**Hand-over after the visit to a maker of trailer frames and pipe brackets**

They weld long seams by hand and can't find welders. They want a floor-standing six-axis arc welding robot arm. On the robot they hired, the torch hose kept catching on the clamps, and they won't accept that again.

**What it must do**
- Payload 6 kg; reach 1.97 m from the base's turning axis to the wrist centre.
- Axis speeds from the floor up: 160, 160, 160, 300, 300 and 500°/s.
- The last three axes carry 12, 12 and 6 N m.
- The base turns at least 150° each way, and the wrist bends at least 115° each way.
- Repeatability ±0.1 mm.
- Welding at 350 A, 60 % duty.
- A 10 kg wire feeder rides on the arm; its bracket has four M6 screws on 32 × 14 mm.

**What it must fit**
- Floor plates with four M16 anchors on a 320 mm square.
- Their torch, which has a swivel for its hose: 40 mm pilot, ten M5 screws on a 90 mm circle, one 5 mm pin.
- A control cabinet with 220 V servo drives.
- Their hoist: the arm weighs 220 kg at most.

**Surroundings**
- Spatter, grinding dust and splashes: IP54.
- ISO 10218-1 applies.
- Programmers do run axes into their end stops. A crash must not write off a large part.

**Business**
- 300 a year.
- We must sell at about €15,000 without cabinet, so the arm may cost €9,000 to build.
- We are a small robot builder with a machine shop. We can pay for patterns and drilling jigs, but not for hard tooling, and two fitters do all the assembly.

# The design

**What two metres and 6 kg mean**

The worst pose is the arm stretched level. With estimated masses (lower arm 21 kg, elbow 22, feeder 10, forearm 16, wrist 6, payload and torch 8), the shoulder holds (21×0.4 + 32×0.8 + 16×1.35 + 6×1.77 + 8×2.0) × 9.81 ≈ 807 N m. The inertia about the base axis is about 137 kg m². Reaching 160°/s in 0.35 s takes 137 × 2.79 / 0.35 ≈ 1,090 N m.

**Keeping the hose off the clamps**

1. **The hose runs through the forearm.** A hose slung outside is cheaper, but it is what snagged. Mine enters behind the elbow, follows the J4 axis and leaves through the J6 gears. It is 17 mm across, with 22 mm crimped ends, and passes a 25 mm liner. J4 and J6 therefore need large-bore strain-wave reducers, 52 and 34 mm. A general-purpose unit of J6's class has about 29 mm, too little for the 32 mm centre tube. A swivel in the torch frees the hose from J6, so J6 doesn't twist it.

2. **The J5 and J6 motors sit in the root of the wrist frame.** Motors behind the elbow would need concentric shafts through the space the hose wants. Two 1.5 kg motors at 0.7 m cost J3 only 2×1.5×0.7×9.81 ≈ 21 N m. Each is 116 mm long, so they lie side by side across the frame and drive belts on opposite flanks.

3. **J6 is driven round the hose.** A belt, a shaft on the J5 axis, a mitre pair and a 26:54 spur pair reach the hollow reducer. J5 therefore also turns J6, and the controller must correct for it.

**Holding the arm**

4. **No balancer.** A 2 kW motor with a 121:1 cycloidal reducer gives 9.55×121×0.8 = 924 N m, above the 807 held. A spring or gas balancer would add mass, cost and service. A planetary box with 3′ of play would leave 1.7 mm of slack at the wrist, so J1 to J3 are cycloidal.

5. **Axis by axis:**
   - J1: 1,090 N m to accelerate, 2,500 available. J3's smaller reducer stops at 1,000, so J1 and J2 share the larger type. Motor at 3,230 of 4,000 rpm.
   - J2: about 1,850 N m to accelerate, an estimate to be tested; 2,500 available.
   - J3: holds (16×0.55 + 6×0.97 + 8×1.2) × 9.81 ≈ 240 N m; 1 kW at 105:1 gives 400. Motor at 2,800 of 3,000 rpm.
   - J4: 12 N m asked; 1.27×100×0.5 = 63 given. 5,000 of 6,000 rpm.
   - J5: 12 N m asked; reducer rated 34, peak 74. Starting with J2 and J3 takes an estimated 61. 4,000 rpm.
   - J6: 6 N m asked; reducer rated 25. About 5,200 rpm.

   The reducers' own bearings carry all six joints; J5 has a floating ball bearing on its far side.

6. **Iron below, aluminium above.** Base and turret are ductile iron, stiff and low down. From the lower arm outwards the castings are A356. The same lower arm in iron would weigh about 18 kg more, raise J2's holding torque to about 880 N m and use up most of the margin on mass.

7. **A one-sided lower arm.** A fork at each end would need a second bearing there. Here the reducer's bearing pair carries the joint, and the other side stays free for the J2 and J3 motors. The hollow arm has 8 mm walls. At its waist, 117 mm wide and 75 deep, J2's peak gives 2.5×10⁶ / 77,000 mm³ ≈ 32 MPa; fatigue at the hubs, where the bolt pockets open the section, is still to be calculated. Hard steel plates spread the load of the carrier bolts over the aluminium.

**When someone hits the end stops**

8. **Cheap steel yields first on J1 and J2.** Rubber pads take slow contact. Behind them J1 has a 24 mm steel pin in the base and J2 two crush rings on the turret. They must stand the drive: 2,500/0.188 = 13 kN and 2,500/0.128 = 20 kN. At full speed they deform and are replaced. The estimated peaks of 30 and 34 kN are still to be tested.

9. **J3 has rubber pads and fixed lugs only.** By estimate the pads take a blow at teaching speed, but not one at full speed. Before release J3 therefore needs replaceable crush pieces too, one for each direction, which yield before the lugs and the arm's peg do. The model still lacks these crush pieces. Their load, stroke and room have to be worked out. They must stand the drive's 1,000/0.103 = 9.7 kN, yet give way below what the lugs bear, and that strength isn't known yet. Forearm, wrist and payload have about 22 kg m² about J3, so at full speed they alone bring 22 × 2.79² / 2 ≈ 86 J; the motor's rotor adds to it. The room must come out of J3's range or the peg's width, as the elbow lid sits close behind the rear lug. A run into both stops at full speed must prove them.

**Feeding a turning base**

10. **Loops roll round the pedestal.** The J1 motor stands on the turning axis, which blocks a central cable way. Power loom, encoder loom, welding cable and gas hose lie in loops in the base's well and rise through a clamped seal into a hood. Welding current is 350×√0.6 = 271 A rms, or 3.9 A/mm² in the 70 mm² cable and 5.4 in the torch hose's 50 mm².

11. **Lines up the arm.** The J3 to J6 motor leads run in a conduit inside the lower arm. Welding cable and gas hose lie outside it under saddles. The J5 and J6 leads end in couplings behind a lid in the forearm.

12. **Dust and spatter.** Felt seals the base against the turret; foam, rubber, lip seals and flat sealant close the rest.

**Making 300 a year**

- Large housings, forearm tube and covers: sand cast, machined, painted. Dies don't pay at 300, and welded housings would take too many fitter hours. Cores give the hollows; outer flanks along the draw lean 1.2° or more.
- Lids, hood, panel, saddles, cleat, motor and bolt plates, J2 crush rings: laser-cut, then bent, welded, drilled or bored where needed.
- Shafts, gears, sleeve, tool flange: turned, then hobbed, hardened or ground where they run.
- Wrist plate: milled from aluminium plate.
- Pulleys, J1 stop pin and plastic liners: turned. Foam, rubber and felt: cut from sheet.
- Bought: motors with brakes and absolute encoders, reducers, mitre gears, belts, bearings, seals, connectors, torch and made-up hose.
- J4 to J6 share one type of 400 W motor, and one small pulley serves in five places. The price aim decided both.

**Putting it together**

1. Press the locating pin into the base, fit the stop, and lay the harness in its saddles. Bolt the J1 reducer and ring under the turret, lower it and bolt it from below.
2. Screw on the J2 crush rings. Close the seal and cleat round the harness. Add the J1 motor, J2 drive and lower arm.
3. Build the elbow on a bench and bolt it on, then add the forearm tube.
4. Build the wrist on a bench, tension its belts by the slotted motor plates and join it to the tube.
5. Connect the harness, grease, close the covers and set the zeros with pins and gauge keys.
6. Thread the hose from the open elbow, pin first. Join its tails behind the elbow, close the elbow lid, fit the torch and lock the pin.

For service, the covers free both wrist belts, and the connector panel comes out on its cable loops.

**Against the brief**

- Hose not catching: to be tested. It passes no outside clamp, but lies open in the wrist's fork.
- Payload 6 kg: met for holding, 807 of 924 N m at J2. The starting torques are estimates, to be tested.
- Reach: met, 185 + 800 + √(970² + 185²) = 1,972 mm.
- Speeds: every motor turns fast enough. They then run above their rated 2,000 or 3,000 rpm, where torque falls, so full speed under load is to be tested.
- Wrist 12/12/6 N m: met on J5 with 34. The 63 on J4 and 25 on J6 are to be tested, as the large-bore units' ratings aren't confirmed.
- Base turn: met, ±165°. Wrist bend: met, ±130°; the hose then bends to an estimated 53 mm radius, to be tested.
- Repeatability: to be tested.
- 350 A at 60 %: cable sized for it; heating to be tested.
- Feeder, floor and torch faces, 220 V: met, with four M6 on 32 × 14 mm; four 18 mm holes on a 320 mm square; a 40 mm pilot, ten M5 on 90 mm and a 5 mm pin; and 220 V motors throughout.
- Mass: 197 kg, estimated from arms of this class; to be weighed.
- IP54: to be tested.
- ISO 10218-1: not shown; it needs a risk assessment, and proof of the stop and limiting functions shared with the cabinet.
- Crash: missed on J3. At full speed its lugs may crack the elbow housing or the arm's peg; only software limits and the brake guard against it. J4 to J6 have no end stops and rely on software limits; what an overrun does to their leads and the hose, and to the wrist frame if J5 drives the torch into it, has to be worked out before release. After a J2 crash the arm's lug needs inspection, and the turret's J1 lug may yield slightly at its root. That stays open: both lugs must be checked against the 34 and 30 kN, and thickened, or their stops softened, where they would yield.
- Two fitters for 300 a year: not shown; the hours per arm must be timed.
- Cost: not costed; quotes and shop hours must be added up against the €9,000 before release. Sand casting, shared motors and pulleys, and no balancer serve it.

design.py (build123d, millimetres) builds the pieces and their assembly, and ends with product, the parts list, where each made piece names the folder of its shop programs. Its other words: bodies: what moves as one, the first standing still; joins: how the copies of a body hold; joints: a tree, each at 0 in the pose drawn; couples: gears, screws, belts and cables; cables: drawn only; order: each copy with the way it comes from, and how far; show: about six seconds of the product at work; stands: false if it is held, hung or bolted down; mounted: what a wall, door or bench holds; yearly: how many are made in a year; spec: the ratings, loads, sizes and flows of such a product; drives: what moves each axis; tools: tool points with their payload. Part 1 of 5:

FILE: design.py
"""Six-axis hollow-wrist arc welding robot: 6 kg at 1.97 m."""

import math
from collections import defaultdict
from functools import cache
from typing import NamedTuple

from build123d import *


# Axes. The arm points along +x; its lower arm stands on the -y side, the motors on the +y side.
SHOULDER_X, SHOULDER_Z = 185, 440
ARM_LENGTH, ELBOW_OFFSET, FOREARM_LENGTH = 800, 185, 970
ARM_LEAN, FOREARM_PITCH, WRIST_BEND = 26.5, 20.5, 63
J1_RANGE, J2_RANGE, J3_RANGE = (-165, 165), (-80, 135), (-155, 81)

# Shop allowances and fits
STOCK, DRAFT = 3, 1.2
FIT = 0.04  # off a pilot that slides into its bore
JOURNAL, SEAT_PLAY = 0.005, 0.01  # a ball bearing is tight on its k5 journal, and slides in its H7 seat
NOTCH_W, NOTCH_DEPTH = 5, 3  # a gauge key drops into two notches when their axis stands at zero
ZERO_PIN_D = 6
PAD_SIZE, STOP_PAD_T, OVERRUN = (18, 20), 10, 3  # the stops of J1 to J3 meet this many degrees past each end of the range
POWER_D, ENCODER_D, WELD_D, GAS_D, HYBRID_D = 20, 13, 16, 8, 7  # the two looms, the 70 mm2 welding cable, the gas hose, a wrist motor's lead
LEAD = 0.5  # lead-in chamfer
PITCH = {3: 0.5, 4: 0.7, 5: 0.8, 6: 1, 8: 1.25, 10: 1.5, 12: 1.75}
CLEAR = {3: 3.4, 4: 4.5, 5: 5.5, 6: 6.6, 8: 9, 10: 11}
HEAD = {3: 5.5, 4: 7, 5: 8.5, 6: 10, 8: 13, 10: 16}
KEY = {3: 2.5, 4: 3, 5: 4, 6: 5, 8: 6, 10: 8}


class Servo(NamedTuple):
    frame: float
    length: float
    cap_d: float
    cap: float
    flange: float
    pilot: float
    circle: float
    screw: int
    shaft: float
    reach: float
    key: float


class Cycloid(NamedTuple):
    d: float
    flange: float
    circle: float
    screw: int
    pilot: float
    sunk: float
    nose: float
    output: float
    face: float
    rows: tuple
    bolt: int
    crank: float


MAIN_SERVO = Servo(130, 172, 78, 35, 12, 110, 145, 8, 22, 55, 6)  # IEC 130 frame, 2 kW
ELBOW_SERVO = MAIN_SERVO._replace(length=122)  # 1 kW
WRIST_SERVO = Servo(60, 94, 54, 22, 7, 50, 70, 5, 14, 30, 5)  # 60 frame, 400 W
MAIN_GEAR = Cycloid(208, 20, 193, 8, 175, 26, 38, 150, 45, (60, 42), 10, 45)  # RV-100N class: 1000 N m rated, 2500 to start and stop
ELBOW_GEAR = Cycloid(159, 30, 147, 6, 131, 20, 44, 112, 52, (46, 31), 8, 35)  # RV-42N class
MOTOR_GAP = 108  # from a reducer's seat to its motor's flange
INPUT_D, INPUT_PINION, INPUT_TIP = 35, 24, 27
SEAL_D, SEAL_W, SEAL_DEPTH = 55, 8, 15  # DIN 3760 35 x 55 x 8
ORING_LEAD = 2  # depth of the 30 degree cone at the mouth of a reducer's seat, which gathers its O-ring
HUB_WALL, DOWEL, BOLT_PLATE_T, DRAIN_HOLE = 18, 8, 4, 18
DIAMOND_PINS = {8: (8, 6, 9), 6: (6, 5, 5.5), 5: (6, 4, 5.5)}  # by the hole they enter: the head's length, the shank's diameter and length
DIAMOND_LAND, DIAMOND_FLANK, DIAMOND_NOSE = 0.2, 30, (2, 15)  # the land as a share of the diameter; the nose's length and angle
DIAMOND_PLAY, DIAMOND_GRIP = 0.03, 0.02  # off the head, and on the p6 shank
DIAMOND_END = 0.15  # from a pin's nose to the floor of the carrier's hole, which shuts it in
PLUG_D, PLUG_PITCH, PLUG_L = 10, 1, 8  # DIN 906 M10 x 1

# Base
FOOT, FOOT_H, FOOT_PAD, FOOT_RELIEF, FOOT_R = 370, 22, 60, 4, 24
FLOOR_HOLES, FLOOR_HOLE_D, FLOOR_SEAT = 320, 18, (32, 1.5)  # the bolt seats' diameter and depth
FLOOR_DOWELS, LIFTING_HOLES = (160, 136), (116, 168)
DRUM_R, DRUM_TOP, IRON_WALL = 167, 207, 8
PEDESTAL_R, PEDESTAL_TOP = 83, 191
BOX_BACK, BOX_W, BOX_TOP, SHROUD_X = -240, 250, 188, -205
PANEL_W, PANEL_H, PANEL_T, PANEL_Z, PANEL_RIM, PANEL_INNER_SCREWS = 226, 152, 4, 100, 13, 104
GASKET_T, SPACER_D, SPACER_T = 5, 7, 3.5  # the foam is squeezed by 30 %, down to the spacers
BOX_ARCH = ((-231, 9), (-227, 16, 8), (-194, 16, 8), (-190, 9))  # under the box, between its rear lip and the foot
BOX_FRONT = -126  # where the box opens into the well
BLANKING = ((0, 33), (-118, 54), (-118, 170))
WELL_FLOOR, WELL_CLAMP = 20, (121, 50)  # radius, and angle from the rear
FELT_SEAT, FELT_BORE, FELT_D, FELT_TRACK, FELT_T = 318, 318.2, 333, 331, 6  # the J1 seal, squeezed by 13 % in the ring
FELT_LEAD = 4  # depth of the 30 degree cone at the ring's mouth, which gathers the felt
BASE_EARTH, PANEL_EARTH, LUG_T = (-138, 26), (-42, -55), 1
STOP_X, STOP_W, STOP_TOP = -188, 24, 212
STOP_HEAD, STOP_ROOT, STOP_FOOT, STOP_BLANK, STOP_VENT = 183, 160, 121, 32, 8  # levels of the stop's neck and shank, and two diameters
STOP_SLOT, FILLER_T, FILLER_GRIP = (24.3, 78, 8), 10, 0.5  # the slot clocks the stop's head and gives its neck room to bend
STOP_BOSS = ((45, BOX_TOP), (45, 154, 8), (22, 118, 8))  # one half of the boss under the box's roof
SLIDE_RING, SLIDE_T, SLIDE_GAP = (92, 153), 1.5, 36  # radii, thickness, and half the angle that is open at the rear
DRAIN_Z, DRAIN_GROMMET = 70, (13, 9.5)  # where the J1 grease drain leaves the pedestal; its grommet's hole and wall

# Connector panel, as seen from inside
SOCKETS, SOCKET_CUT, SOCKET_SCREWS = ((-76, 0), (-8, -15)), ((35, 85), (35, 65)), ((32, 103), (32, 83))  # size 16 B and 10 B bulkhead housings
LATCH_W = 57  # over the levers and pegs of a size B housing
WELD_SOCKET, GAS_UNION, DRAIN_UNION = (84, -48, 20), (34, -50, 16), (34, -2, 16)  # place and thread
WELD_STUD, WELD_LUG_T, WELD_LUG_TURN = (13, 33), 4, 158  # from and to, behind the panel's face
NOSE_W, NOSE_H = 4, 2.5  # the key that keeps a bulkhead connector from turning
BOARD_SIZE, BOARD_HOLES, BOARD_T, STANDOFF = (84, 50), (76, 42), 1.6, 22  # the board stands upright behind the battery
BOARD_PLUGS = [(x, 12) for x in (26, 15)], [(x, -13) for x in range(-28, 28, 11)]  # batteries, encoders
BATTERY_AT, BATTERY, BATTERY_EARS, BATTERY_EAR_T = (73, 19), (34, 58, 18), 48, 4

# Turret
TURRET_R, TURRET_BOTTOM, TURRET_TOP, TURRET_DECK = 173, 219, 297, 10
J1_SEAT, J2_SEAT = 232, -70
J1_BOSS_R, SKIRT_BORE_R, J1_PLUG_R, J2_PLUG_R = 106, 155, 74, 78
CORE_R, CHAMBER_DEPTH = 22, 88  # the cored hole behind a motor, and the grease chamber behind a reducer
SHOULDER_R, SHOULDER_RIM, RECESS_R = 106, 81, 95
CHEEK_IN, CHEEK_OUT, MOTOR_PAD_R = 70, 82, 84
NECK = ((78, 288), (166, 288), (174, 320, 30), (238, 354), (185, 440), (84, 440))
NECK_ROOM = ((91, 299, 6), (158, 299, 6), (163, 326, 8), (122, 346, 20), (91, 388, 4))
MOTOR_CHEEK = ((120, 288), (120, 516), (26, 426, 20), (18, 389, 10), (-50, 389, 40), (-91, 340, 15), (-93, 288))
ARM_CHEEK = ((120, 288), (120, 516), (-93, 352, 15), (-93, 288))
CHEEK_WINDOW = ((66, 326, 12), (66, 440, 5), (34, 412, 15), (28, 370, 10), (-36, 370, 14), (-36, 326, 10))
CHEEK_BOSSES, SIDE_BOSS_X, SIDE_BOSS_Z, SIDE_BOSS, SIDE_BOSS_Y = ((86, 447), (88, 320)), 55, 258, 32, 177
LUG_IN, LUG_OUT, LUG_W, LUG_Z = 176, 197, 32, (191, 252, 278)  # its foot, its shoulder, and where its slope ends in the skirt
CABLE_WELL = (-130, 46, 88)  # x, length, width
WELL_FACE, WELL_LEDGE, WELL_SEAL_T, WELL_SEAL_SUNK = 294, 4, 8, 6.5  # the cleat squeezes the seal by 19 %
CLEAT_T, CLEAT_GAP, CLEAT_SCREWS, WELL_SCREWS = 10, 1, 80, (16, 112)
WELL_LINES = [(CABLE_WELL[0], y, d) for y, d in ((7, POWER_D), (28, ENCODER_D), (-16, WELD_D), (-32, GAS_D))]  # x, y, diameter
POWER_WELL, ENCODER_WELL, WELD_WELL, GAS_WELL = WELL_LINES
BUFFER_D, BUFFER_BORE, BUFFER_PILOT, BUFFER_T, BUFFER_NECK = 38, 27, 20, 20, 20  # the crush ring of a J2 stop
BUFFER_HEAD, BUFFER_FOOT, BUFFER_SCREWS = 22, (-36, -24, 34), 20  # along the blow from the ring's centre; the foot's width
BUFFER_R, BUFFER_Y, BUFFER_SQUARE = 128, -84, 6  # it lies square to the arm's lug so many degrees into the blow
J2_STOP_Y, J2_STOP_W, J2_SLOT_W = (-55, -106), 42, 17  # the bosses behind the buffers
J2_HEELS = (((80, 290), (40, 290)), ((150, 318, 8), (126, 292, 4), (126, 270, 4), (204, 268, 10)))  # of the rear and the front boss
TURRET_CLAMP, TURRET_PAD_W, TURRET_PAD_Y = (-6, -127, 300), 28, (1 - CHEEK_OUT, 5 - TURRET_R)
RING_R, RING_H, RING_BORE, RING_TOP, RING_SCREWS = 174, 25, 310, 6, 160.5
RING_SEAL_D, RING_SEAL_CORD, RING_GROOVE_W, RING_GROOVE_DEPTH = 337, 2, 3, 1.5  # an O-ring outside the screws, squeezed by 25 %
TURRET_EARTHS, HOOD_EARTH, EARTH_STUD = ((-109, 52), (-109, -52)), (-122, 0), (4, 10)
HOOD_T, HOOD_FRONT, HOOD_W, HOOD_TOP, HOOD_LAP = 2, -99, 156, 372, 238
HOOD_LEDGE, HOOD_OPENING = -95, (-163, 64, 168.5)  # the front of the hood's frame; the rear, half width and radius of its opening
HOOD_SCREWS, HOOD_SCREW_Z = 22, (250, 278)
HOOD_GLAND, HOOD_HOLES = (-128, 322), ((-119.5, 355.5, 21), (-142, 354.5, 13))
GLAND_THREAD, GLAND_BORE, GLAND_BEND, GLAND_R, CONDUIT_D = 36, 29, 45, 24, 28

# Lower arm: z runs from the shoulder to the elbow
ARM_HUBS, ARM_WAIST_R, ARM_WALL = (95, 73), 3200, 8
ARM_INNER, ARM_PARTING, ARM_CROWN = -110, -140, ((-110, -176), (250, -188), (890, -162))
ARM_BOSSES, ARM_POCKETS, ARM_PORT = (80, 64), (150, 116), 52
J3_BLOCK = ((108, -21), (140, -19), (148, -2), (140, 15), (108, 17))  # distance from the elbow, and angle
J2_LUG, J2_LUG_DRAFT = ((19, 111, 7), (19, 145, 7), (0, 154, 14)), 2  # one half of the lug that strikes the J2 stops
J2_LUG_BACKING = (35, 165, -130)  # the wall is thickened behind it: half width, height and y
BLOCK_Y, ARM_BUMPS = -86, (46, ARM_LENGTH - 84)
STOP_PEG, STOP_PEG_Y, PEG_DRAFT, J3_PAD = (-25, 17, 87, 134), -58, 2, (103, -70)  # across the arm, from the elbow; the pads' radius and y
ZERO_PEG_Y = -42
CONDUIT_SEAT, CONDUIT_BOSS = 16, 7  # from a clamp pad to the clip inside the arm, and on to the conduit
ARM_RELIEF, RELIEF_DRAFT = 40, 10
CLAMP_PAD, BOSS_DRAFT = (102, 30, 18), 3  # length, width, and height from its root
ARM_CLAMPS, CLAMP_BAR, CLAMP_BAR_SCREWS = ((135, -192), (690, -180)), (112, 28, 5), 84
SADDLE_T, SADDLE_W, SADDLE_FOOT = 1.5, 20, 15
SMALL_SADDLE, LOOM_SADDLE, LARGE_SADDLE = (31, WELD_D + 1), (34, POWER_D + 1), (46, CONDUIT_D + 1)

# Elbow: x along the forearm, from the J3 axis
J3_SEAT, ELBOW_HUB_R = -42, 82
ELBOW_BACK, ELBOW_FRONT, NOSE_END, NOSE_R, LIGHT_WALL = 32, 198, 254, 78, 5
J4_MOTOR = (115, 117)
ELBOW_SECTION = ((0, ELBOW_OFFSET, 76.5), (-80, 192, 28), (-88, 102, 20), (0, 76, 10), (*J4_MOTOR, 49))
ELBOW_SIDE, ELBOW_GLAND, WELD_GLAND = -108, (160, 123), (118, 140)
HOSE_PLUG, HOSE_STEM, HOSE_TAB_T, HOSE_STUD_Y = (14, 136), 25, 10, -20  # the rear end of the torch hose
GAS_PORT, SENSOR_PORT = (70, 210, 15), (88, 270, 32)  # x, angle and radius of their mouths on it
GAS_GLAND, WELD_THREAD, HOSE_THREAD = (86, 124), 25, 32
GLAND_LEADS = {"J3 power": (3, -8.5, 9), "J3 encoder": (10, -2, 6), "J4": (-7, -6.5, HYBRID_D), "J5": (-9, 3, HYBRID_D), "J6": (-2, 9.5, HYBRID_D),
               "sensor": (7, 7, 4), "earth": (0, 0, 4)}  # places in the gland's insert, and diameters
RIB, RIB_Y = ((20, 0), (52, -62), (195, 57, 12), (195, 90), (36, 90)), (-38, 42)
RIB_RECESS = ((112, 33, 4), (160, 66, 4), (91, 66, 4))
RIB_ROOM = ((76, -34, 3), (186, 58, 4), (186, 95), (52, 95), (52, 62, 4), (78, 26, 40))
RIB_SLOT = (131, 6, 4, 104, 24)  # centre, length, width
SLOT_SEAL_T, SLOT_SEAL_SUNK, SLOT_SEAL_GRIP = 6, 1, 1.5
SLOT_LEADS = {"J3 power": -25, "J3 encoder": -13}  # places along the slot
SLIT = 0.5
ELBOW_LUGS, ELBOW_LUG_R, ELBOW_LUG_Y = (-90, -152), 98, -20  # the first meets the arm's zero peg
J3_STOP_Y, J3_STOP_BACKS = -80, (((19, 120, 6), (19, 86, 2)), ((76, 84), (54, 84)))  # the heels of the rear and the front stop
J3_STOP_FACES = ((24, -14), (15, -14))  # their faces, inward and outward from the pad's middle
J3_STOP_FOOT = ((-32, 62), (-24, 122, 8), (19, 122, 6), (19, 62))  # carries the rear stop on the hub
J3_GUSSET = (12, -60)  # its width on that foot, and the y at which it runs out
J3_STOP_WALL = 10  # the rib's wall under the front stop
FEEDER_PAD, FEEDER_SCREWS = (86, 136, -52, 268), (32, 14)  # four M6 take the bracket of a feeder in line behind the hose connector
J4_SEAT, J4_OUTPUT, J4_PULLEY_X, J4_MOTOR_X = 210, 256, 187, 157
J4_PILOT, J4_CIRCLE, J4_D, J4_BORE, J4_SPIGOT, J4_WAVE_CIRCLE = 88, 100, 142, 52, 56, 63
J4_PLATE_SCREWS, MOTOR_PLATE_T, BELT_TRAVEL = (50, 39), 5, 4
ELBOW_EARTH = (-62, 168)
ELBOW_LID_T = 2
ELBOW_LID_SCREWS = ((0, 256), (78, 202), (147, 93), (-90, 90), (-101, 150), (-90, 211))
ELBOW_SILL, SILL_LAP = (-52, 76, 87), 5  # the J3 hub rises into the rear face: y from, y to, z
ELBOW_FRAME_T = 12  # the frame behind the lid carries the forearm's moment from the walls down to the J3 hub
ELBOW_MOUTH = ((0, ELBOW_OFFSET, 68.5), (-68, 190, 16), (-56, 134, 22), (*J4_MOTOR, 41.5), (92, 176, 15.5))  # passes the J4 drive and its tools
GUARD_D, GUARD_BORE, GUARD_BACK, GUARD_PILOT, GUARD_FLANGE, GUARD_CIRCLE = 50, 46, 164, 62, 84, 73

# Forearm: x along the J4 axis, from the point above J3
TUBE_END, TUBE_D, TUBE_BORE, FLANGE_D, FLANGE_T, FLANGE_CIRCLE, FLANGE_PILOT = 598, 112, 98, 154, 12, 132, 104
PILOT_DEPTH = 4
LOOM_BOSS, LOOM_D = (322, 41, 9), 15  # the two wrist leads and the earth wire are clipped opposite the window
COUPLING_D, COUPLING_L, COUPLING_LUGS, COUPLING_LUG_T = 19, 64, ((414, -48, 12.5), (508, -48, 12.5)), 8
EARTH_BOSS = (485, 41, 7)
CLIP_W, CLIP_T, CLIP_TAB, CLIP_REACH = 12, 1.5, 2, 9
FLANGE_ROOT, FLANGE_RELIEF, ROOT_RAMP = TUBE_D / 2 + 3, 4, 2.5  # the chamfered step that the blade leaves behind each flange
FLANGE_FAN = (-45, -27, -9, 9, 27, 45)
LID_X, LID_SIZE, LID_Y, LID_WINDOW, LID_SCREWS = 427, (280, 64, 2), -61, (236, 36), ((-130, -43, 43, 130), 24)
LID_PAD_ROOT, LID_PAD_DRAFT = -40, 2
BEAM_BACK, BEAM_TOP, BEAM_BOTTOM = 608, ((608, 108), (830, 95), (1040, 36)), ((1015, -64), (820, -23), (608, -12))
BEAM_CORNERS = (34, 46, 46, 12)
FORK_Y, BAY_Y, BEAM_Y, BEAM_WALL = 64, 70, 86, 7
MOTOR_ROOM_Y, MOTOR_WINDOW = 56, (65, 64)
HOSE_RAMP = ((769, 17), (798, 35))  # the tunnel's roof rises where the torch hose bows
ROOT_FRONT, FORK_START, TUNNEL_W, TUNNEL_TOP, HOSE_HOLE = 792, 822, 64, 19, 36
GUSSET = ((606, 4), (606, -50), (660, -34, 60), (728, -10), (728, 4))
COVER_CROWN, COVER_WALL, COVER_EDGE, COVER_SEAT = ((595, 107), (820, 113), (1045, 107)), 4, 9, 94
COVER_SCREWS = (662, 766, 864, 960), (708, 812, 914), (56, -18)  # x along the top and the bottom, z at the two ends
LEAD_SLOTS, SMALL_PLUG = ((-18, 14, 24, 48), (-38, -4, 24, 36)), (-11, 12)  # the wrist motors' plugs pass the first slot
WRIST_MOTOR_Z, WRIST_PLATE, WRIST_PLATE_SCREWS = 56, (90, 60), (75, 48)
BELT_PITCH, BELT_W, BELT_T, SMALL_TEETH, LARGE_TEETH = 5, 9, 1.8, 24, 48  # HTD 5M
J5_BELT, J6_BELT, PULLEY_W, PULLEY_Y, PULLEY_RIM = 740, 600, 15, 85, 1.5
J5_D, J5_PILOT, J5_CIRCLE, J5_OUTPUT, J5_SEAT, J5_FACE, J5_OUTPUT_CIRCLE = 90, 70, 81, 58, -72, -42, 42
HOSE_FREE, HOSE_BOW, ZERO_PIN = 756, (890, 0, 23), (950, -58)
HOSE_GUARD_D, HOSE_GUARD_R, HOSE_GUARD_BEND = 36, 240, 22.5
WIPER_GRIP, WIPER_T, COLLAR_GRIP = 0.25, 1.2, 0.2  # the guard's lip seals on the torch hose, and its collar in the wrist frame
HOSE_D, FERRULE_D, FERRULE_L = 17, 22, 20  # a 50 mm2 coaxial cable round the gas way and the wire's liner, and its crimped ends

# Wrist: x along the J6 axis, from the wrist centre
WRIST_Y, EAR_R, EAR_INSIDE, WRIST_R = 60.5, 38, (-32, 20), 66
WRIST_BACK, DRUM_BACK, LUG_BACK, WRIST_FACE = 69, 88, 103, 121
END_CAP_Y, END_CAP_T = 19.5, 7
WRIST_LUGS, WRIST_LUG_R, WRIST_SCREW_R, WRIST_FAN = (42, 55), 8, 59, (-22, 0, 22)
WRIST_PLATE_T, TOOL_X, TOOL_D, TOOL_T, TOOL_PILOT, TOOL_CIRCLE, TOOL_FAN = 10, 132, 104, 10, 40, 90, (-60, -30, 0, 30, 60)
DISC_D, DISC_T, DISC_Y = 51, 3, -34
J6_DEPTH = 27
J6_D, J6_PILOT, J6_CIRCLE, J6_OUTPUT_CIRCLE, J6_BORE, J6_SPIGOT, J6_WAVE_CIRCLE = 94, 80, 86, 60, 34, 38, 44
CENTRE_TUBE, CENTRE_BORE, CENTRE_SEAL = 32, 28, 42
TORCH_PILOT, TOOL_RECESS, LINER_BORE, LINER_PROUD, LINER_FLARE = 3.5, 6, 25, 1, (0.7, 9)
SWIVEL_D, SWIVEL_L, TOOL_DOWEL = 32, 40, 5
POWER_PIN_D, POWER_PIN_L, PIN_GROOVE = 16, 20, (14, 26, 7)  # the groove's diameter, place and width
WRIST_PLUG, WRIST_OUTLET = (6, 10), (80, 40.5)
MODULE, WHEEL_TEETH, PINION_TEETH, MITRE_TEETH, BACKLASH = 1, 54, 26, 20, 0.08
PINION_Y = MODULE * (WHEEL_TEETH + PINION_TEETH) / 2
WHEEL_X, PINION_X, GEAR_FLOOR = (81, 89), (80, 90), 76
MITRE_BACK, MITRE_BORE, MITRE_HUB, MITRE_SCREW, SHAFT_FLAT = 20, 8, 16, 15, 0.5
SLEEVE_D, SLEEVE_X, SLEEVE_FLANGE, SLEEVE_SCREW_X = 26, (21, 78), 30, 66
TRUNNION_PILOT, TRUNNION_FLANGE, TRUNNION_CIRCLE, TRUNNION_Y = 52, 67, 60, (57.5, 64.5, 68, 83)
CLIP_GROOVE, SPIRAL_RING = (44, 1.1), (49.5, 1)  # diameter and width
PINION_BEARING, SHAFT_BEARING, FORK_BEARING = (10, 22, 6), (15, 28, 7), (45, 68, 12)  # 6900, 6902, 6909
SHAFT_Y, SHAFT_KEY, SHAFT_SEAL = (50, 61.5, 100), (93, 12), (15, 25, 5)
MITRE_KEY, MITRE_KEY_FLOOR = (2, 15.5, 8), 2.8  # DIN 6885: width, place and length

# Torch: along the J6 axis, then bent
TORCH_FLANGE, NECK_START, NECK_D, NECK_STRAIGHT, NECK_R, NECK_BEND, NECK_TAIL, NOZZLE_D = 6, 169, 17, 76, 80, 42, 34, 19


# ---------------------------------------------------------------- Sketches and features

X, Y, Z, ORIGIN = Vector(1, 0, 0), Vector(0, 1, 0), Vector(0, 0, 1), Vector(0, 0, 0)
CUT = Mode.SUBTRACT
BOTH = (1, -1)


def at(point, way, across=None):
    """A place whose z points along way."""
    return Plane(origin=point, x_dir=across, z_dir=way).location


def polar(r, degrees):
    return r * math.cos(math.radians(degrees)), r * math.sin(math.radians(degrees))


def evenly(count, start=0.0):
    return [start + 360 * k / count for k in range(count)]


def across(way):
    """The two axes of the piece that lie across way."""
    return [axis for axis in (X, Y, Z) if abs(axis.dot(way)) < 0.5]


def ring(centre, way, d, angles):
    u, v = across(way)
    return [Vector(centre) + u * polar(d / 2, a)[0] + v * polar(d / 2, a)[1] for a in angles]


def four(a, b):
    return [(a / 2 * i, b / 2 * j) for i in BOTH for j in BOTH]


def upward(wire):
    face = Face(wire)
    return face if face.normal_at().Z > 0 else -face


def outline(corners):
    """A face through corners (u, v), or (u, v, radius) where they are round."""
    face = upward(Wire.make_polygon([c[:2] for c in corners]))
    for u, v, r in (c for c in corners if len(c) > 2):
        face = face.fillet_2d(r, [min(face.vertices(), key=lambda p: math.dist((p.X, p.Y), (u, v)))])
    return face


def mirrored(half):
    """Corners with u > 0, and after them their mirror images."""
    return [*half, *((-u, *rest) for u, *rest in half[::-1] if u)]


def oblong(u0, u1, v0, v1, r=0):
    return outline([(u, v, r) if r else (u, v) for u, v in ((u0, v0), (u1, v0), (u1, v1), (u0, v1))])


def disc(u, v, r):
    return upward(Wire.make_circle(r, Plane((u, v, 0))))


def hull(circles, inset=0.0):
    """The face inside a band laid anticlockwise round circles (u, v, radius)."""
    pairs = list(zip(circles, circles[1:] + circles[:1]))
    normals = [math.degrees(math.atan2(b[1] - a[1], b[0] - a[0]) - math.acos((a[2] - b[2]) / math.dist(a[:2], b[:2]))) for a, b in pairs]
    on = lambda c, angle: Vector(*c[:2]) + Vector(*polar(c[2] - inset, angle))
    edges = []
    for k, (a, b) in enumerate(pairs):
        start, end = normals[k - 1], normals[k]
        edges += [Edge.make_three_point_arc(on(a, start), on(a, start + (end - start) % 360 / 2), on(a, end)), Edge.make_line(on(a, end), on(b, end))]
    return upward(Wire(edges))


def grown(face, by):
    return upward(face.outer_wire().offset_2d(by))


def prism(face, way, start, end, draft=0.0, edge=0.0):
    """A sketch across way, drawn from start to end along it; it narrows by draft, and its far edge is rounded."""
    u, v = across(way)
    length = abs(end - start)
    solid = Solid.extrude(face, Z * length)
    if draft:
        solid = solid.draft([f for f in solid.faces() if f.bounding_box().size.Z > length / 2], Plane.XY, draft)
    if edge:
        solid = solid.fillet(edge, solid.faces().sort_by(Axis.Z)[-1].edges())
    if (end - start) * u.cross(v).dot(way) < 0:
        solid = solid.mirror(Plane.XY)
    return at(way * start, u.cross(v), u) * solid


def drawn_in(length, draft=DRAFT):
    """How far a drafted wall leans in over a length."""
    return abs(length) * math.tan(math.radians(draft))


def parted(face, way, low, parting, high, edge=0.0, draft=DRAFT):
    """A sketch drawn both ways from the parting, with draft."""
    return prism(face, way, parting, low, draft, edge).fuse(prism(face, way, parting, high, draft, edge))


def spun(profile, place=None):
    """A profile of (radius, z), or (radius, z, fillet), revolved about z."""
    section = Plane.XZ * outline(profile) if any(len(p) > 2 for p in profile) else Face(Wire.make_polygon([(r, 0, z) for r, z in profile]))
    solid = Solid.revolve(section, 360, Axis.Z)
    return place * solid if place else solid


def rod(d, z0, z1, place=None, bore=0):
    return spun([(bore / 2, z0), (d / 2, z0), (d / 2, z1), (bore / 2, z1)], place)


def hexagon(flats, z0, z1):
    return prism(outline([polar(flats / math.sqrt(3), a) for a in evenly(6)]), Z, z0, z1)


def crowned(points, way, level, reach=300):
    """All between a level of y and an arc through points (along, y); way is the axis that lies across the arc."""
    sketch = [(p[1], p[0]) if way == X else p for p in (*points, (points[-1][0], level), (points[0][0], level))]
    edges = [Edge.make_three_point_arc(*sketch[:3]), *(Edge.make_line(sketch[k], sketch[(k + 1) % 5]) for k in (2, 3, 4))]
    return prism(upward(Wire(edges)), way, -reach, reach)


class Holes(NamedTuple):
    """Holes from the points `at` into the metal, against `way`. Raw metal stands `top` above them; `head` is a counterbore down to them."""

    way: Vector
    at: list
    d: float
    depth: float
    kind: str = "clear"  # or "blind", "ream", "tap", "tap through", "sunk tap"
    top: float = 0
    head: float = 0
    fine: float = 0
    drilled: float = 0  # depth of the core hole, where it runs on
    pointed: bool = False  # it ends in the point of a twist drill

    @property
    def pitch(self):
        return self.fine or PITCH[self.d]

    @property
    def core_depth(self):
        return self.drilled or self.depth + {"tap": 3 * PITCH.get(self.d, 0), "ream": 2}.get(self.kind, 0)

    def solids(self):
        r, core = self.d / 2, (self.d - (self.pitch if "tap" in self.kind else 0.2)) / 2
        profile = [(0, self.top), (r, self.top), (r, -self.depth)]
        if self.head:
            head = self.head / 2
            profile[1:2] = [(head + self.top, self.top), (r, r - head)] if self.kind == "sunk tap" else [(head, self.top), (head, 0), (r, 0)]
        if self.core_depth > self.depth:
            profile += [(core, -self.depth), (core, -self.core_depth)]
        hole = spun(profile + [(0, -self.core_depth - 0.6 * core * self.pointed)] if self.depth else [(0, self.top), (self.head / 2, self.top),
            (self.head / 2, 0), (0, 0)])
        return [at(p, self.way) * hole for p in self.at]

    def threads(self):
        return [{"male": False, "d": self.d, "pitch": self.pitch, "from": Vector(p), "to": Vector(p) - self.way * self.depth} for p in self.at]


class Bore(NamedTuple):
    """A round seat from `at` to a depth; with no depth, a round face. `cored` is the hole that is there before, `boss` a spigot left standing.

    A `fit` has a chamfer of the size `lead`; `cone` is the depth of a 30 degree lead-in, for a seal.
    """

    way: Vector
    at: tuple
    d: float
    depth: float = 0
    top: float = 0
    cored: float = 0
    fit: bool = False
    boss: float = 0
    lead: float = LEAD
    cone: float = 0

    def solids(self):
        r = self.d / 2
        mouth = [(r + self.lead, self.top), (r + self.lead, 0), (r, -self.lead)][not self.top:] if self.fit and self.lead else [(r, self.top)]
        if self.cone:
            mouth = [(r + self.cone * math.tan(math.radians(30)), 0), (r, -self.cone)]
        return [spun([(self.boss / 2, self.top), *mouth, (r, -self.depth), (self.boss / 2, -self.depth)], at(self.at, self.way))]


class Flat(NamedTuple):
    """A milled face at a level along way: an oblong (u0, u1, v0, v1), with corners of radius r where it has walls."""

    way: Vector
    level: float
    box: tuple
    top: float = STOCK
    r: float = 0

    def solids(self):
        sign = sum(self.way)
        return [prism(oblong(*self.box, self.r), self.way * sign, self.level, self.level + sign * self.top)]


class Notch(NamedTuple):
    """A round-ended slot between two points of the face that it is sunk into; as it comes, a zero notch."""

    way: Vector
    start: tuple
    end: tuple
    depth: float = NOTCH_DEPTH
    width: float = NOTCH_W

    def solids(self):
        along = Vector(self.end) - Vector(self.start)
        return [at(self.start, self.way, along) * prism(hull(((0, 0, self.width / 2), (along.length, 0, self.width / 2))), Z, -self.depth, 1)]


def swung(corners, degrees, centre=(0, 0)):
    """Corners (x, z) turned about y, and moved to a centre."""
    c, s = polar(1, degrees)
    return [(centre[0] + x * c + z * s, centre[1] + z * c - x * s, *rounded) for x, z, *rounded in corners]


def on_flank(p, normal, y, start, draft):
    """A place at the level y on the drafted flank of a boss, whose sketch at the level start runs through p (x, z)."""
    out, lean = Vector(normal[0], 0, normal[1]), math.tan(math.radians(draft))
    way = (out + Y * math.copysign(lean, y - start)).normalized()
    return at(Vector(p[0], y, p[1]) - out * lean * abs(y - start), way, way.cross(out.cross(Y)))


def blend(piece, shape, r):
    """Adds a shape to the piece that is being built, with a fillet where the two meet."""
    add(shape)
    fillet(piece.edges(Select.NEW), r)


def machine(cuts):
    if tools := [solid for cut in cuts for solid in cut.solids()]:
        add(tools, mode=CUT)


def machined(casting, rooms, cuts):
    with BuildPart() as piece:
        add(casting)
        for room in rooms:
            add(room, mode=CUT)
        machine(cuts)
    return piece.part


def involute(teeth, phase=0.0):
    """A spur gear's section, with the middle of a tooth at the angle phase."""
    pitch, pressure = MODULE * teeth / 2, math.radians(20)
    base, root, tip = pitch * math.cos(pressure), pitch - 1.25 * MODULE, pitch + MODULE
    unwound = lambda r: math.tan(math.acos(min(base / r, 1))) - math.acos(min(base / r, 1))
    half = lambda r: math.degrees((math.pi * MODULE / 2 - BACKLASH) / (2 * pitch) + unwound(pitch) - unwound(r))
    radii = [root + (tip - root) * k / 5 for k in range(6)]
    edges = []
    for a in evenly(teeth, phase):
        rising, falling = ([polar(r, a + s * half(r)) for r in radii] for s in (-1, 1))
        edges += [Edge.make_spline([Vector(p) for p in rising]), Edge.make_three_point_arc(rising[-1], polar(tip, a), falling[-1]),
                  Edge.make_spline([Vector(p) for p in falling[::-1]])]
        edges.append(Edge.make_three_point_arc(falling[0], polar(root, a + 180 / teeth), polar(root, a + 360 / teeth - half(root))))
    return upward(Wire(edges))


# ---------------------------------------------------------------- Faces that the drives share


def case_points(gear, centre, way):
    return ring(centre, way, gear.circle, evenly(16, 11.25))


def carrier_points(gear, centre, way, clusters=evenly(3, 30)):
    outer, inner = ([g + a for g in clusters for a in fan] for fan in ((-19, 0, 19), (-14, 14)))
    return ring(centre, way, 2 * gear.rows[0], outer) + ring(centre, way, 2 * gear.rows[1], inner)


def carrier_dowel(gear, centre, way):
    return ring(centre, way, 2 * gear.rows[0], [90])


def motor_points(servo, centre, way):
    return ring(centre, way, servo.circle, evenly(4, 45))


def drive_seats(gear, seat, way):
    """The reducer's seat, and behind it the motor's pilot and the seat of its oil seal."""
    flange = Vector(seat) - way * MOTOR_GAP
    return [
        Bore(way, seat, gear.pilot, gear.sunk + 2, cored=gear.pilot - 2 * STOCK, cone=ORING_LEAD),
        Holes(way, case_points(gear, seat, way), gear.screw, 2 * gear.screw + 2, "tap"),
        Bore(-way, flange, MAIN_SERVO.pilot, 6, cored=44, fit=True),
        Bore(-way, flange + way * 6, SEAL_D, SEAL_DEPTH - 6, cored=44, fit=True),
        Holes(-way, motor_points(MAIN_SERVO, flange, way), MAIN_SERVO.screw, 16, "tap"),
    ]


def carrier_seat(gear, face, way, proud, cored=0):
    """The recess that takes a reducer's carrier, with its bolt holes, the hole of its diamond pin and the way to its grease outlet."""
    d, depth = DIAMOND_PINS[DOWEL][1], DIAMOND_PINS[DOWEL][2] + 2
    return [
        Bore(way, Vector(face) + way * proud, gear.output, proud, cored=cored, fit=True),
        Holes(way, carrier_points(gear, face, way), CLEAR[gear.bolt], HUB_WALL + STOCK + 1),
        Holes(way, [face], DRAIN_HOLE, HUB_WALL + STOCK + 1),
        Holes(way, carrier_dowel(gear, face, way), d, depth, "ream", drilled=depth * bool(cored), pointed=bool(cored)),
    ]


def plug_holes(way, points, top, drilled):
    return Holes(way, points, PLUG_D, PLUG_L + 2, "tap", top, fine=PLUG_PITCH, drilled=drilled)


# ---------------------------------------------------------------- Base

J1_OUTPUT = J1_SEAT - MAIN_GEAR.face
PANEL_SCREWS = four(PANEL_W - PANEL_RIM, PANEL_H - PANEL_RIM) + four(PANEL_INNER_SCREWS, PANEL_H - PANEL_RIM)
J1_BOLTS = carrier_points(MAIN_GEAR, (0, 0, J1_OUTPUT - HUB_WALL), Z)


def saddle_points(size):
    return [(s * (size[0] / 2 + SADDLE_T + SADDLE_FOOT - 5.5), 0) for s in BOTH]


def blanking_holes(s):
    """Tapped holes for the user's fittings, closed by countersunk screws."""
    flank = lambda x, z: (BOX_W / 2 if x else DRUM_R) - (z - FOOT_H) * math.tan(math.radians(DRAFT))
    return Holes(Y * s, [(x, s * (flank(x, z) - 0.3), z) for x, z in BLANKING], 5, 11, "sunk tap", 4, 11.2, drilled=14, pointed=True)


FOOT_DOWELS = Holes(-Z, [(FLOOR_DOWELS[0], s * FLOOR_DOWELS[1], 0) for s in BOTH], 12, 14, "ream")
FOOT_TAPS = Holes(-Z, [(x, y, 0) for x, y in four(*(2 * v for v in LIFTING_HOLES))], 10, FOOT_H, "tap through")
BASE_CUTS = [
    *(Flat(-Z, 0, (x - 36, x + 36, y - 36, y + 36)) for x, y in four(FOOT - FOOT_PAD, FOOT - FOOT_PAD)),
    Holes(-Z, [(x, y, 0) for x, y in four(FLOOR_HOLES, FLOOR_HOLES)], FLOOR_HOLE_D, FOOT_H),
    FOOT_DOWELS,
    Holes(-Z, J1_BOLTS, 17, 0, top=STOCK, head=17),
    Bore(Z, (0, 0, PEDESTAL_TOP), 2 * PEDESTAL_R + 8, top=STOCK),
    *carrier_seat(MAIN_GEAR, (0, 0, J1_OUTPUT), Z, PEDESTAL_TOP - J1_OUTPUT),
    Holes(Z, [(x, y, FOOT_H - FLOOR_SEAT[1]) for x, y in four(FLOOR_HOLES, FLOOR_HOLES)], FLOOR_SEAT[0], 0, top=FLOOR_SEAT[1], head=FLOOR_SEAT[0]),
    Flat(Z, BOX_TOP, (STOP_X - 20, STOP_X + 18, -32, 32), r=10),
    Flat(Z, STOP_ROOT, (STOP_X - STOP_SLOT[0] / 2, STOP_X + STOP_SLOT[0] / 2, -STOP_SLOT[1] / 2, STOP_SLOT[1] / 2), BOX_TOP - STOP_ROOT, STOP_SLOT[2]),
    Bore(Z, (STOP_X, 0, STOP_ROOT), STOP_W, STOP_ROOT - STOP_FOOT, fit=True, lead=0),  # the slot above it leads the shank in
    Holes(Z, [(STOP_X, 0, STOP_FOOT)], STOP_VENT, STOP_FOOT - STOP_BOSS[-1][1] + 1),
    Bore(Z, (0, 0, DRUM_TOP), FELT_SEAT + 48, FELT_T, boss=FELT_SEAT),
]
WELL_CLAMPS = {size: Rot(0, 0, 180 + s * WELL_CLAMP[1]) * Pos(WELL_CLAMP[0], 0, WELL_FLOOR) for s, size in zip(BOTH, (SMALL_SADDLE, LOOM_SADDLE))}
WELL_CLAMP_POINTS = [(place * Pos(p)).position for size, place in WELL_CLAMPS.items() for p in saddle_points(size)]
BASE_HOLES = [
    Holes(-X, [(SHROUD_X, u, PANEL_Z + v) for u, v in PANEL_SCREWS], 4, 11.5, "tap", pointed=True),
    Holes(Z, WELL_CLAMP_POINTS, 5, WELL_FLOOR - FOOT_RELIEF, "tap through"),
    Holes(Z, [(*BASE_EARTH, WELL_FLOOR)], 4, 9, "tap", pointed=True),
    FOOT_TAPS,
    Holes(-X, [(-PEDESTAL_R - 2, 0, DRAIN_Z)], DRAIN_GROMMET[0], 13),
    *(blanking_holes(s) for s in BOTH),
]


def foot_pads():
    half, spacing = FOOT_PAD / 2, FOOT - FOOT_PAD - 2
    return [oblong(x - half, x + half, y - half, y + half, FOOT_R) for x, y in four(spacing, spacing)]


@cache
def base_casting():
    half = FOOT / 2
    with BuildPart() as base:
        add(prism(oblong(-half, half, -half, half, FOOT_R), Z, FOOT_H, FOOT_RELIEF, DRAFT))
        for pad in foot_pads():
            add(prism(pad, Z, FOOT_RELIEF, -STOCK, DRAFT))
        blend(base, prism(disc(0, 0, DRUM_R), Z, FOOT_H - 1, DRUM_TOP, DRAFT), 6)
        box = oblong(BOX_BACK, -80, -BOX_W / 2, BOX_W / 2, 6)
        add(prism(box, Z, FOOT_H, BOX_TOP, DRAFT, 3))
        add(prism(box, Z, FOOT_H, 10, DRAFT))
        add(prism(outline(BOX_ARCH), Y, -BOX_W, BOX_W), mode=CUT)
        add(prism(oblong(STOP_X - 15, STOP_X + 14, -26, 26, 6), Z, BOX_TOP - 1, BOX_TOP + STOCK, 5))
    return base.part


@cache
def base_rooms():
    """The well in which the harness rolls round the pedestal, the connector box with its shroud, and the pedestal's hollow"""
    floor, wall = WELL_FLOOR, DRUM_R - IRON_WALL
    with BuildPart() as well:
        add(spun([(PEDESTAL_R + 2, floor, 6), (wall, floor, 6), (wall - 4.5, DRUM_TOP + 30), (0, DRUM_TOP + 30), (0, PEDESTAL_TOP + STOCK),
                  (PEDESTAL_R - 1, PEDESTAL_TOP + STOCK)]))
        w, h = PANEL_W / 2, PANEL_H / 2
        add(prism(oblong(-w - 1, w + 1, PANEL_Z - h - 1, PANEL_Z + h, 5), X, BOX_FRONT, SHROUD_X + 10, edge=2))
        add(prism(oblong(-w + PANEL_RIM, w - PANEL_RIM, PANEL_Z - h + PANEL_RIM, PANEL_Z + h - PANEL_RIM, 5), X, SHROUD_X - 1, SHROUD_X + 11))
        add(prism(oblong(-w - 2, w + 2, PANEL_Z - h - 2, PANEL_Z + h + 2, 5), X, BOX_BACK - 1, SHROUD_X, edge=2))
        add(prism(outline(mirrored(STOP_BOSS)), X, SHROUD_X + 1, -DRUM_R + IRON_WALL - 1), mode=CUT)
    roof = J1_OUTPUT - HUB_WALL - STOCK
    return [well.part, spun([(0, -5), (PEDESTAL_R + 1, -5), (PEDESTAL_R - 7, 12, 10), (PEDESTAL_R - 10, roof, 4), (0, roof)])]


def make_base():
    return machined(base_casting(), base_rooms(), BASE_CUTS + BASE_HOLES)


# ---------------------------------------------------------------- Turret

J1_MOTOR_Z, J2_MOTOR_Y = J1_SEAT + MOTOR_GAP, J2_SEAT + MOTOR_GAP
J1_PLUGS = plug_holes(Z, [(-J1_PLUG_R, 0, J1_MOTOR_Z)], 0, 50)._replace(pointed=True)
J2_PLUGS = plug_holes(Y, [(SHOULDER_X, J2_MOTOR_Y + STOCK, SHOULDER_Z + J2_PLUG_R)], 1, 38)
RING_POINTS = ring((0, 0, TURRET_BOTTOM), Z, 2 * RING_SCREWS, evenly(6, 30))
HOOD_POINTS = [(Vector(*polar(1, 180 + s * HOOD_SCREWS)), z) for s in BOTH for z in HOOD_SCREW_Z]
WELL_POINTS = [(CABLE_WELL[0] + u, v, WELL_FACE) for u, v in four(*WELL_SCREWS)]
TURRET_CLAMP_AT = at(TURRET_CLAMP, Z, Y)


def well_box(grow=0.0, longer=0.0):
    x, length, width = CABLE_WELL
    return x - length / 2 - grow, x + length / 2 + grow, -width / 2 - grow - longer, width / 2 + grow + longer


def buffer_at(s):
    """The buffer that the arm's lug meets going forward (1) or back (-1). x points at the lug, and z out of the turret's ledge."""
    square, angle = math.radians(BUFFER_SQUARE), J2_RANGE[s > 0] + s * (OVERRUN + BUFFER_SQUARE)
    face = J2_LUG[0][0] / math.cos(square) - (BUFFER_R - PAD_SIZE[0] / 2) * math.tan(square)
    return Pos(SHOULDER_X, 0, SHOULDER_Z) * Rot(0, angle, 0) * at((s * (face + STOP_PAD_T + BUFFER_HEAD), BUFFER_Y, BUFFER_R), -Y, -X * s)


BUFFER_POINTS = [(sum(BUFFER_FOOT[:2]) / 2, s * BUFFER_SCREWS / 2, 0) for s in BOTH]


def j2_boss(s):
    """The section of the boss behind a buffer."""
    corners = [(buffer_at(s) * Pos(BUFFER_FOOT[1] + 2, k * s * J2_STOP_W / 2)).position for k in (-1, 1)]
    return outline([*((p.X, p.Z, 3) for p in corners), *J2_HEELS[s > 0]])


def buffer_seat(s):
    """A slot across the boss: the buffer's foot is screwed to its floor, and thrusts against its wall."""
    depth = BUFFER_Y - J2_STOP_Y[1]
    ends = [(buffer_at(s) * Pos(BUFFER_FOOT[0] + J2_SLOT_W / 2, k * (J2_STOP_W / 2 + 3), depth)).position for k in BOTH]
    points = [(buffer_at(s) * Pos(p)).position for p in BUFFER_POINTS]
    return [Notch(-Y, *ends, depth, J2_SLOT_W), Holes(-Y, points, 6, -BUFFER_Y - CHEEK_IN, "tap" if s > 0 else "tap through")]


TURRET_FITTINGS = [
    *(Holes(Y * s, [(x * SIDE_BOSS_X, s * SIDE_BOSS_Y, SIDE_BOSS_Z) for x in BOTH], 12, 13, "tap") for s in BOTH),
    Holes(Y, [(x, CHEEK_OUT + 10, z) for x, z in CHEEK_BOSSES], 8, 12, "tap"),
]
TURRET_CUTS = [
    Bore(-Z, (0, 0, TURRET_BOTTOM), 2 * TURRET_R + 3, top=8, cored=300),
    Bore(-Z, (0, 0, J1_SEAT), 2 * J1_BOSS_R + 12, top=STOCK, cored=MAIN_GEAR.pilot - 2 * STOCK),
    Holes(-Z, RING_POINTS, 4, 10, "tap"),
    Flat(Z, J1_MOTOR_Z, (-152, SHOULDER_X - SHOULDER_R - 2.5, -68, 68), r=32),
    *drive_seats(MAIN_GEAR, (0, 0, J1_SEAT), -Z),
    Flat(Z, WELL_FACE, (-TURRET_R - 10, HOOD_LEDGE + 0.5, -HOOD_W / 2 - 6, HOOD_W / 2 + 6), STOCK, 8),  # the land of cleat and hood
    Flat(Z, WELL_FACE - WELL_SEAL_SUNK, well_box(WELL_LEDGE), WELL_SEAL_SUNK, 16),
    Flat(Z, TURRET_CLAMP[2], (TURRET_CLAMP[0] - 66, TURRET_CLAMP[0] + 34, -240, -CHEEK_OUT - 2), r=32),
    Bore(-Y, (SHOULDER_X, J2_SEAT, SHOULDER_Z), 2 * SHOULDER_R + 4, top=CHEEK_OUT + J2_SEAT, cored=MAIN_GEAR.pilot - 2 * STOCK),
    Flat(Y, J2_MOTOR_Y, (SHOULDER_X - 67, SHOULDER_X + 67, SHOULDER_Z - 67, SHOULDER_Z + 67), r=14),
    *drive_seats(MAIN_GEAR, (SHOULDER_X, J2_SEAT, SHOULDER_Z), -Y),
    Notch(Z, *((SHOULDER_X, J2_SEAT + k, SHOULDER_Z + SHOULDER_R - 1) for k in (-3, 8))),
    *(cut for s in BOTH for cut in buffer_seat(s)),
    J2_PLUGS,
    *TURRET_FITTINGS,
]
TURRET_HOLES = [
    J1_PLUGS,
    Holes(Z, [(STOP_X, 0, TURRET_BOTTOM + 12)], ZERO_PIN_D, 10, "ream"),  # over the stop block's hole with J1 at zero
    Holes(Z, WELL_POINTS, 5, TURRET_DECK + 1, "tap through"),
    Holes(Z, [(x, y, WELL_FACE) for x, y in TURRET_EARTHS], 4, TURRET_DECK + 1, "tap through"),
    Holes(Z, [(TURRET_CLAMP_AT * Pos(p)).position for p in saddle_points(LARGE_SADDLE)], 5, 8, "tap", pointed=True),
    *(Holes(way, [way * TURRET_R + Z * z], 4, 9, "tap through", 0.5) for way, z in HOOD_POINTS),
]

@cache
def turret_casting():
    with BuildPart() as turret:
        add(parted(oblong(-200, 200, TURRET_BOTTOM - 7, TURRET_TOP), Y, -200, 0, 200))
        add(rod(2 * TURRET_R, 200, 320), mode=Mode.INTERSECT)
        fillet([e for e in turret.edges() if e.center().Z > TURRET_TOP - 10 and e.geom_type != GeomType.LINE], 6)
        land = parted(oblong(-200, CABLE_WELL[0], TURRET_TOP - 12, TURRET_TOP), Y, -HOOD_W / 2 - 4, 0, HOOD_W / 2 + 4)
        add(land & rod(2 * TURRET_R, 200, 320))  # the edge is square under the hood's gasket
        for x, y in four(2 * SIDE_BOSS_X, 2):
            blend(turret, prism(oblong(x - SIDE_BOSS / 2, x + SIDE_BOSS / 2, SIDE_BOSS_Z - SIDE_BOSS / 2, SIDE_BOSS_Z + SIDE_BOSS / 2, 7), Y, y * 150,
                                y * SIDE_BOSS_Y, 2, 2), 4)
        blend(turret, prism(outline(MOTOR_CHEEK), Y, CHEEK_IN, SHOULDER_RIM, DRAFT), 4)
        blend(turret, prism(outline(ARM_CHEEK), Y, -CHEEK_IN, -CHEEK_OUT, DRAFT), 4)
        for sketch in (disc(SHOULDER_X, SHOULDER_Z, SHOULDER_R), outline(NECK)):
            add(prism(sketch, Y, 0, SHOULDER_RIM, DRAFT))
            add(prism(sketch, Y, 0, J2_SEAT - STOCK, DRAFT))
        add(prism(outline(CHEEK_WINDOW), Y, CHEEK_OUT + 1, CHEEK_IN - 0.5, 3), mode=CUT)
        add(rod(2 * MOTOR_PAD_R, TURRET_TOP - 8, J1_MOTOR_Z + STOCK) & prism(oblong(-100, 100, -CHEEK_IN - 1, CHEEK_IN + 1), Z, 280, 350))
        add(prism(disc(SHOULDER_X, SHOULDER_Z, RECESS_R), Y, SHOULDER_RIM, J2_MOTOR_Y + STOCK, 3, 3), mode=CUT)
        add(prism(oblong(SHOULDER_X - 9, SHOULDER_X + 9, SHOULDER_Z + 86, SHOULDER_Z + 98, 3), Y, J2_MOTOR_Y, SHOULDER_RIM - 6, 2))
        for x, z in CHEEK_BOSSES:
            blend(turret, prism(disc(x, z, 10), Y, CHEEK_IN + 5, CHEEK_OUT + 10, 4), 2)
        for s, start in zip(BOTH, (J2_STOP_Y[0], -CHEEK_IN - 4)):
            add(prism(j2_boss(s), Y, start, J2_STOP_Y[1], DRAFT))
        stop = ((LUG_IN - 8, LUG_Z[2]), (LUG_IN - 8, TURRET_BOTTOM + 3), (LUG_IN, TURRET_BOTTOM + 3, 3), (LUG_IN, LUG_Z[0]),
                (LUG_OUT, LUG_Z[0], 4), (LUG_OUT, LUG_Z[1], 8))
        with BuildSketch() as plan:
            Circle(TURRET_R)
            add(oblong(0, LUG_OUT + 1, -LUG_W / 2, LUG_W / 2))
            fillet(plan.vertices().filter_by(lambda p: abs(p.Y) > 1 and p.X < LUG_IN), 8)
        add(parted(outline(stop), Y, -LUG_W, 0, LUG_W) & prism(plan.sketch.face(), Z, LUG_Z[0] - 1, LUG_Z[2] + 1))
        add(parted(oblong(-LUG_OUT, 5 - TURRET_R, TURRET_BOTTOM + 3, TURRET_BOTTOM + 12, 2), Y, -12, 0, 12))
        add(prism(oblong(*(TURRET_CLAMP[0] + k * TURRET_PAD_W / 2 for k in (-1, 1)), TURRET_TOP - 14, TURRET_CLAMP[2] + STOCK, 3), Y, *TURRET_PAD_Y,
                  DRAFT))
    return turret.part


@cache
def turret_rooms():
    """The hollow under the deck with the J1 grease chamber, and the J2 grease chamber"""
    bore, deck, skirt = MAIN_GEAR.pilot / 2 - STOCK, TURRET_TOP - TURRET_DECK - 3, TURRET_R - IRON_WALL - 1
    chamber = [(bore, 52, 6), (60, 72, 20), (50, CHAMBER_DEPTH, 6), (CORE_R, CHAMBER_DEPTH, 2), (CORE_R, MOTOR_GAP + STOCK),
               (0, MOTOR_GAP + STOCK)]
    with BuildPart() as under:
        add(spun([(0, 190), (SKIRT_BORE_R, 190), (SKIRT_BORE_R, TURRET_BOTTOM + 15, 4), (skirt, TURRET_BOTTOM + 22, 6), (skirt, deck, 6),
                  (J1_BOSS_R, deck, 6), (J1_BOSS_R, J1_SEAT - STOCK), (bore, J1_SEAT - STOCK),
                  *((r, J1_SEAT + z, *rounded) for r, z, *rounded in chamber)]))
        add(prism(oblong(*well_box(), 20), Z, deck - 5, TURRET_TOP + 1))
        add(prism(oblong(J1_BOSS_R + 8, 155, deck - 5, 305), Y, -48, 48))
        add(prism(oblong(SKIRT_BORE_R + 2, TURRET_R, TURRET_BOTTOM, TURRET_TOP), Y, -48, 48), mode=CUT)  # the skirt is thick behind the stop lug
        add(prism(outline(NECK_ROOM), Y, -58, 66))
    with BuildPart() as shoulder:
        add(spun([(0, -30), (bore, -30), (bore, 30, 4), (94, 36, 5), (94, 74, 6), (50, CHAMBER_DEPTH, 20), (CORE_R, CHAMBER_DEPTH, 2),
                  (CORE_R, MOTOR_GAP + 25), (0, MOTOR_GAP + 25)], at((SHOULDER_X, J2_SEAT, SHOULDER_Z), Y)))
    return [under.part, shoulder.part]


def make_turret():
    return machined(turret_casting(), turret_rooms(), TURRET_CUTS + TURRET_HOLES)


RING_CUTS = [
    Bore(Z, (0, 0, 0), 2 * RING_R + 6, top=STOCK, cored=RING_BORE - 4),
    Holes(Z, ring((0, 0, 0), Z, 2 * RING_SCREWS, evenly(6, 30)), CLEAR[4], RING_TOP),
    Bore(-Z, (0, 0, -RING_H), FELT_TRACK, RING_H - RING_TOP, cored=RING_BORE, cone=FELT_LEAD),
]
RING_GROOVE = Bore(Z, (0, 0, 0), RING_SEAL_D + RING_GROOVE_W, RING_GROOVE_DEPTH, boss=RING_SEAL_D - RING_GROOVE_W)


@cache
def ring_casting():
    """The band under the turret, which laps the base's rim and runs on its felt seal."""
    inner, under = FELT_TRACK / 2 - 2.5, -RING_TOP - 2
    with BuildPart() as band:
        add(spun([(RING_BORE / 2, STOCK), (RING_R, STOCK), (RING_R - 0.6, -RING_H), (inner + 0.4, -RING_H), (inner, under),
                  (RING_BORE / 2 + 0.3, under)]))
    return band.part


def make_ring():
    return machined(ring_casting(), [], [*RING_CUTS, RING_GROOVE])


# ---------------------------------------------------------------- Lower arm

J2_OUTPUT, J3_OUTPUT = J2_SEAT - MAIN_GEAR.face, J3_SEAT - ELBOW_GEAR.face
ARM_ENDS = ((0, MAIN_GEAR, J2_OUTPUT, 5), (ARM_LENGTH, ELBOW_GEAR, J3_OUTPUT, 4))
ARM_CUTS = [
    *(Bore(Y, (0, y + proud, z), 2 * r + 6, top=STOCK, cored=ARM_RELIEF - 4) for (z, _, y, proud), r in zip(ARM_ENDS, ARM_BOSSES)),
    *(cut for z, gear, y, proud in ARM_ENDS for cut in carrier_seat(gear, (0, y, z), Y, proud, ARM_RELIEF - 4)),
    *(Bore(-Y, (0, y - HUB_WALL, z), 2 * (gear.rows[0] + gear.bolt + 2), top=STOCK, cored=ARM_RELIEF - 4) for z, gear, y, _ in ARM_ENDS),
    *(Flat(-Y, y, (-62, 62, z - 18, z + 18), r=8) for z, y in ARM_CLAMPS),
    *(Holes(-Y, [(s * CLAMP_BAR_SCREWS / 2, y, z) for s in BOTH], 6, 18, "tap through") for z, y in ARM_CLAMPS),
    *(Holes(-Y, [(u, y, z) for u, _ in saddle_points(SMALL_SADDLE)], 6, 4, "blind", pointed=True) for z, y in ARM_CLAMPS),
    *(Bore(-Y, (0, y, z), HEAD[6] + 2, 7) for z, y in ARM_CLAMPS),
    Holes(-Y, [(0, y + 7, z) for z, y in ARM_CLAMPS], CLEAR[6], CONDUIT_SEAT - 7),
    Holes(Y, [(0, ZERO_PEG_Y, ARM_LENGTH - ELBOW_LUG_R)], ZERO_PIN_D, 10, "ream", drilled=10, pointed=True),
    Notch(Y, (0, BLOCK_Y, J2_LUG[0][1] - 2), (0, BLOCK_Y, J2_LUG[2][1] - 5)),
]
J3_PADS = [on_flank((x, ARM_LENGTH - J3_PAD[0]), (s, 0), J3_PAD[1], ARM_INNER - 2, PEG_DRAFT) for x, s in zip(STOP_PEG, (-1, 1))]


def arm_profile(inset=0.0):
    """Two round hubs, and the waist's arcs that touch both."""
    low, high = (ARM_WAIST_R + r for r in ARM_HUBS)
    z = (low**2 - high**2 + ARM_LENGTH**2) / (2 * ARM_LENGTH)
    centre = Vector(math.sqrt(low**2 - z**2), z)
    touch = [hub + (centre - hub).normalized() * (r - inset) for hub, r in zip((Vector(0, 0), Vector(0, ARM_LENGTH)), ARM_HUBS)]
    flank = [touch[0], centre - X * (ARM_WAIST_R + inset), touch[1]]
    other = [Vector(-p.X, p.Y) for p in flank]
    arcs = (flank, (flank[2], (0, ARM_LENGTH + ARM_HUBS[1] - inset), other[2]), other[::-1], (other[0], (0, inset - ARM_HUBS[0]), flank[0]))
    return upward(Wire([Edge.make_three_point_arc(*arc) for arc in arcs]))


def arm_beam(inset, edge):
    with BuildPart() as beam:
        add(prism(arm_profile(inset), Y, ARM_PARTING, -200, 3))
        add(crowned([(z, y + inset) for z, y in ARM_CROWN], X, ARM_PARTING + 1), mode=Mode.INTERSECT)
        fillet([e for e in beam.edges() if e.bounding_box().max.Y < ARM_PARTING - 5], edge)
        add(prism(arm_profile(inset), Y, ARM_PARTING, ARM_INNER - inset, 3, edge - 3))
    return beam.part


def clamp_pad(z):
    return oblong(-CLAMP_PAD[0] / 2, CLAMP_PAD[0] / 2, z - CLAMP_PAD[1] / 2, z + CLAMP_PAD[1] / 2, 6)
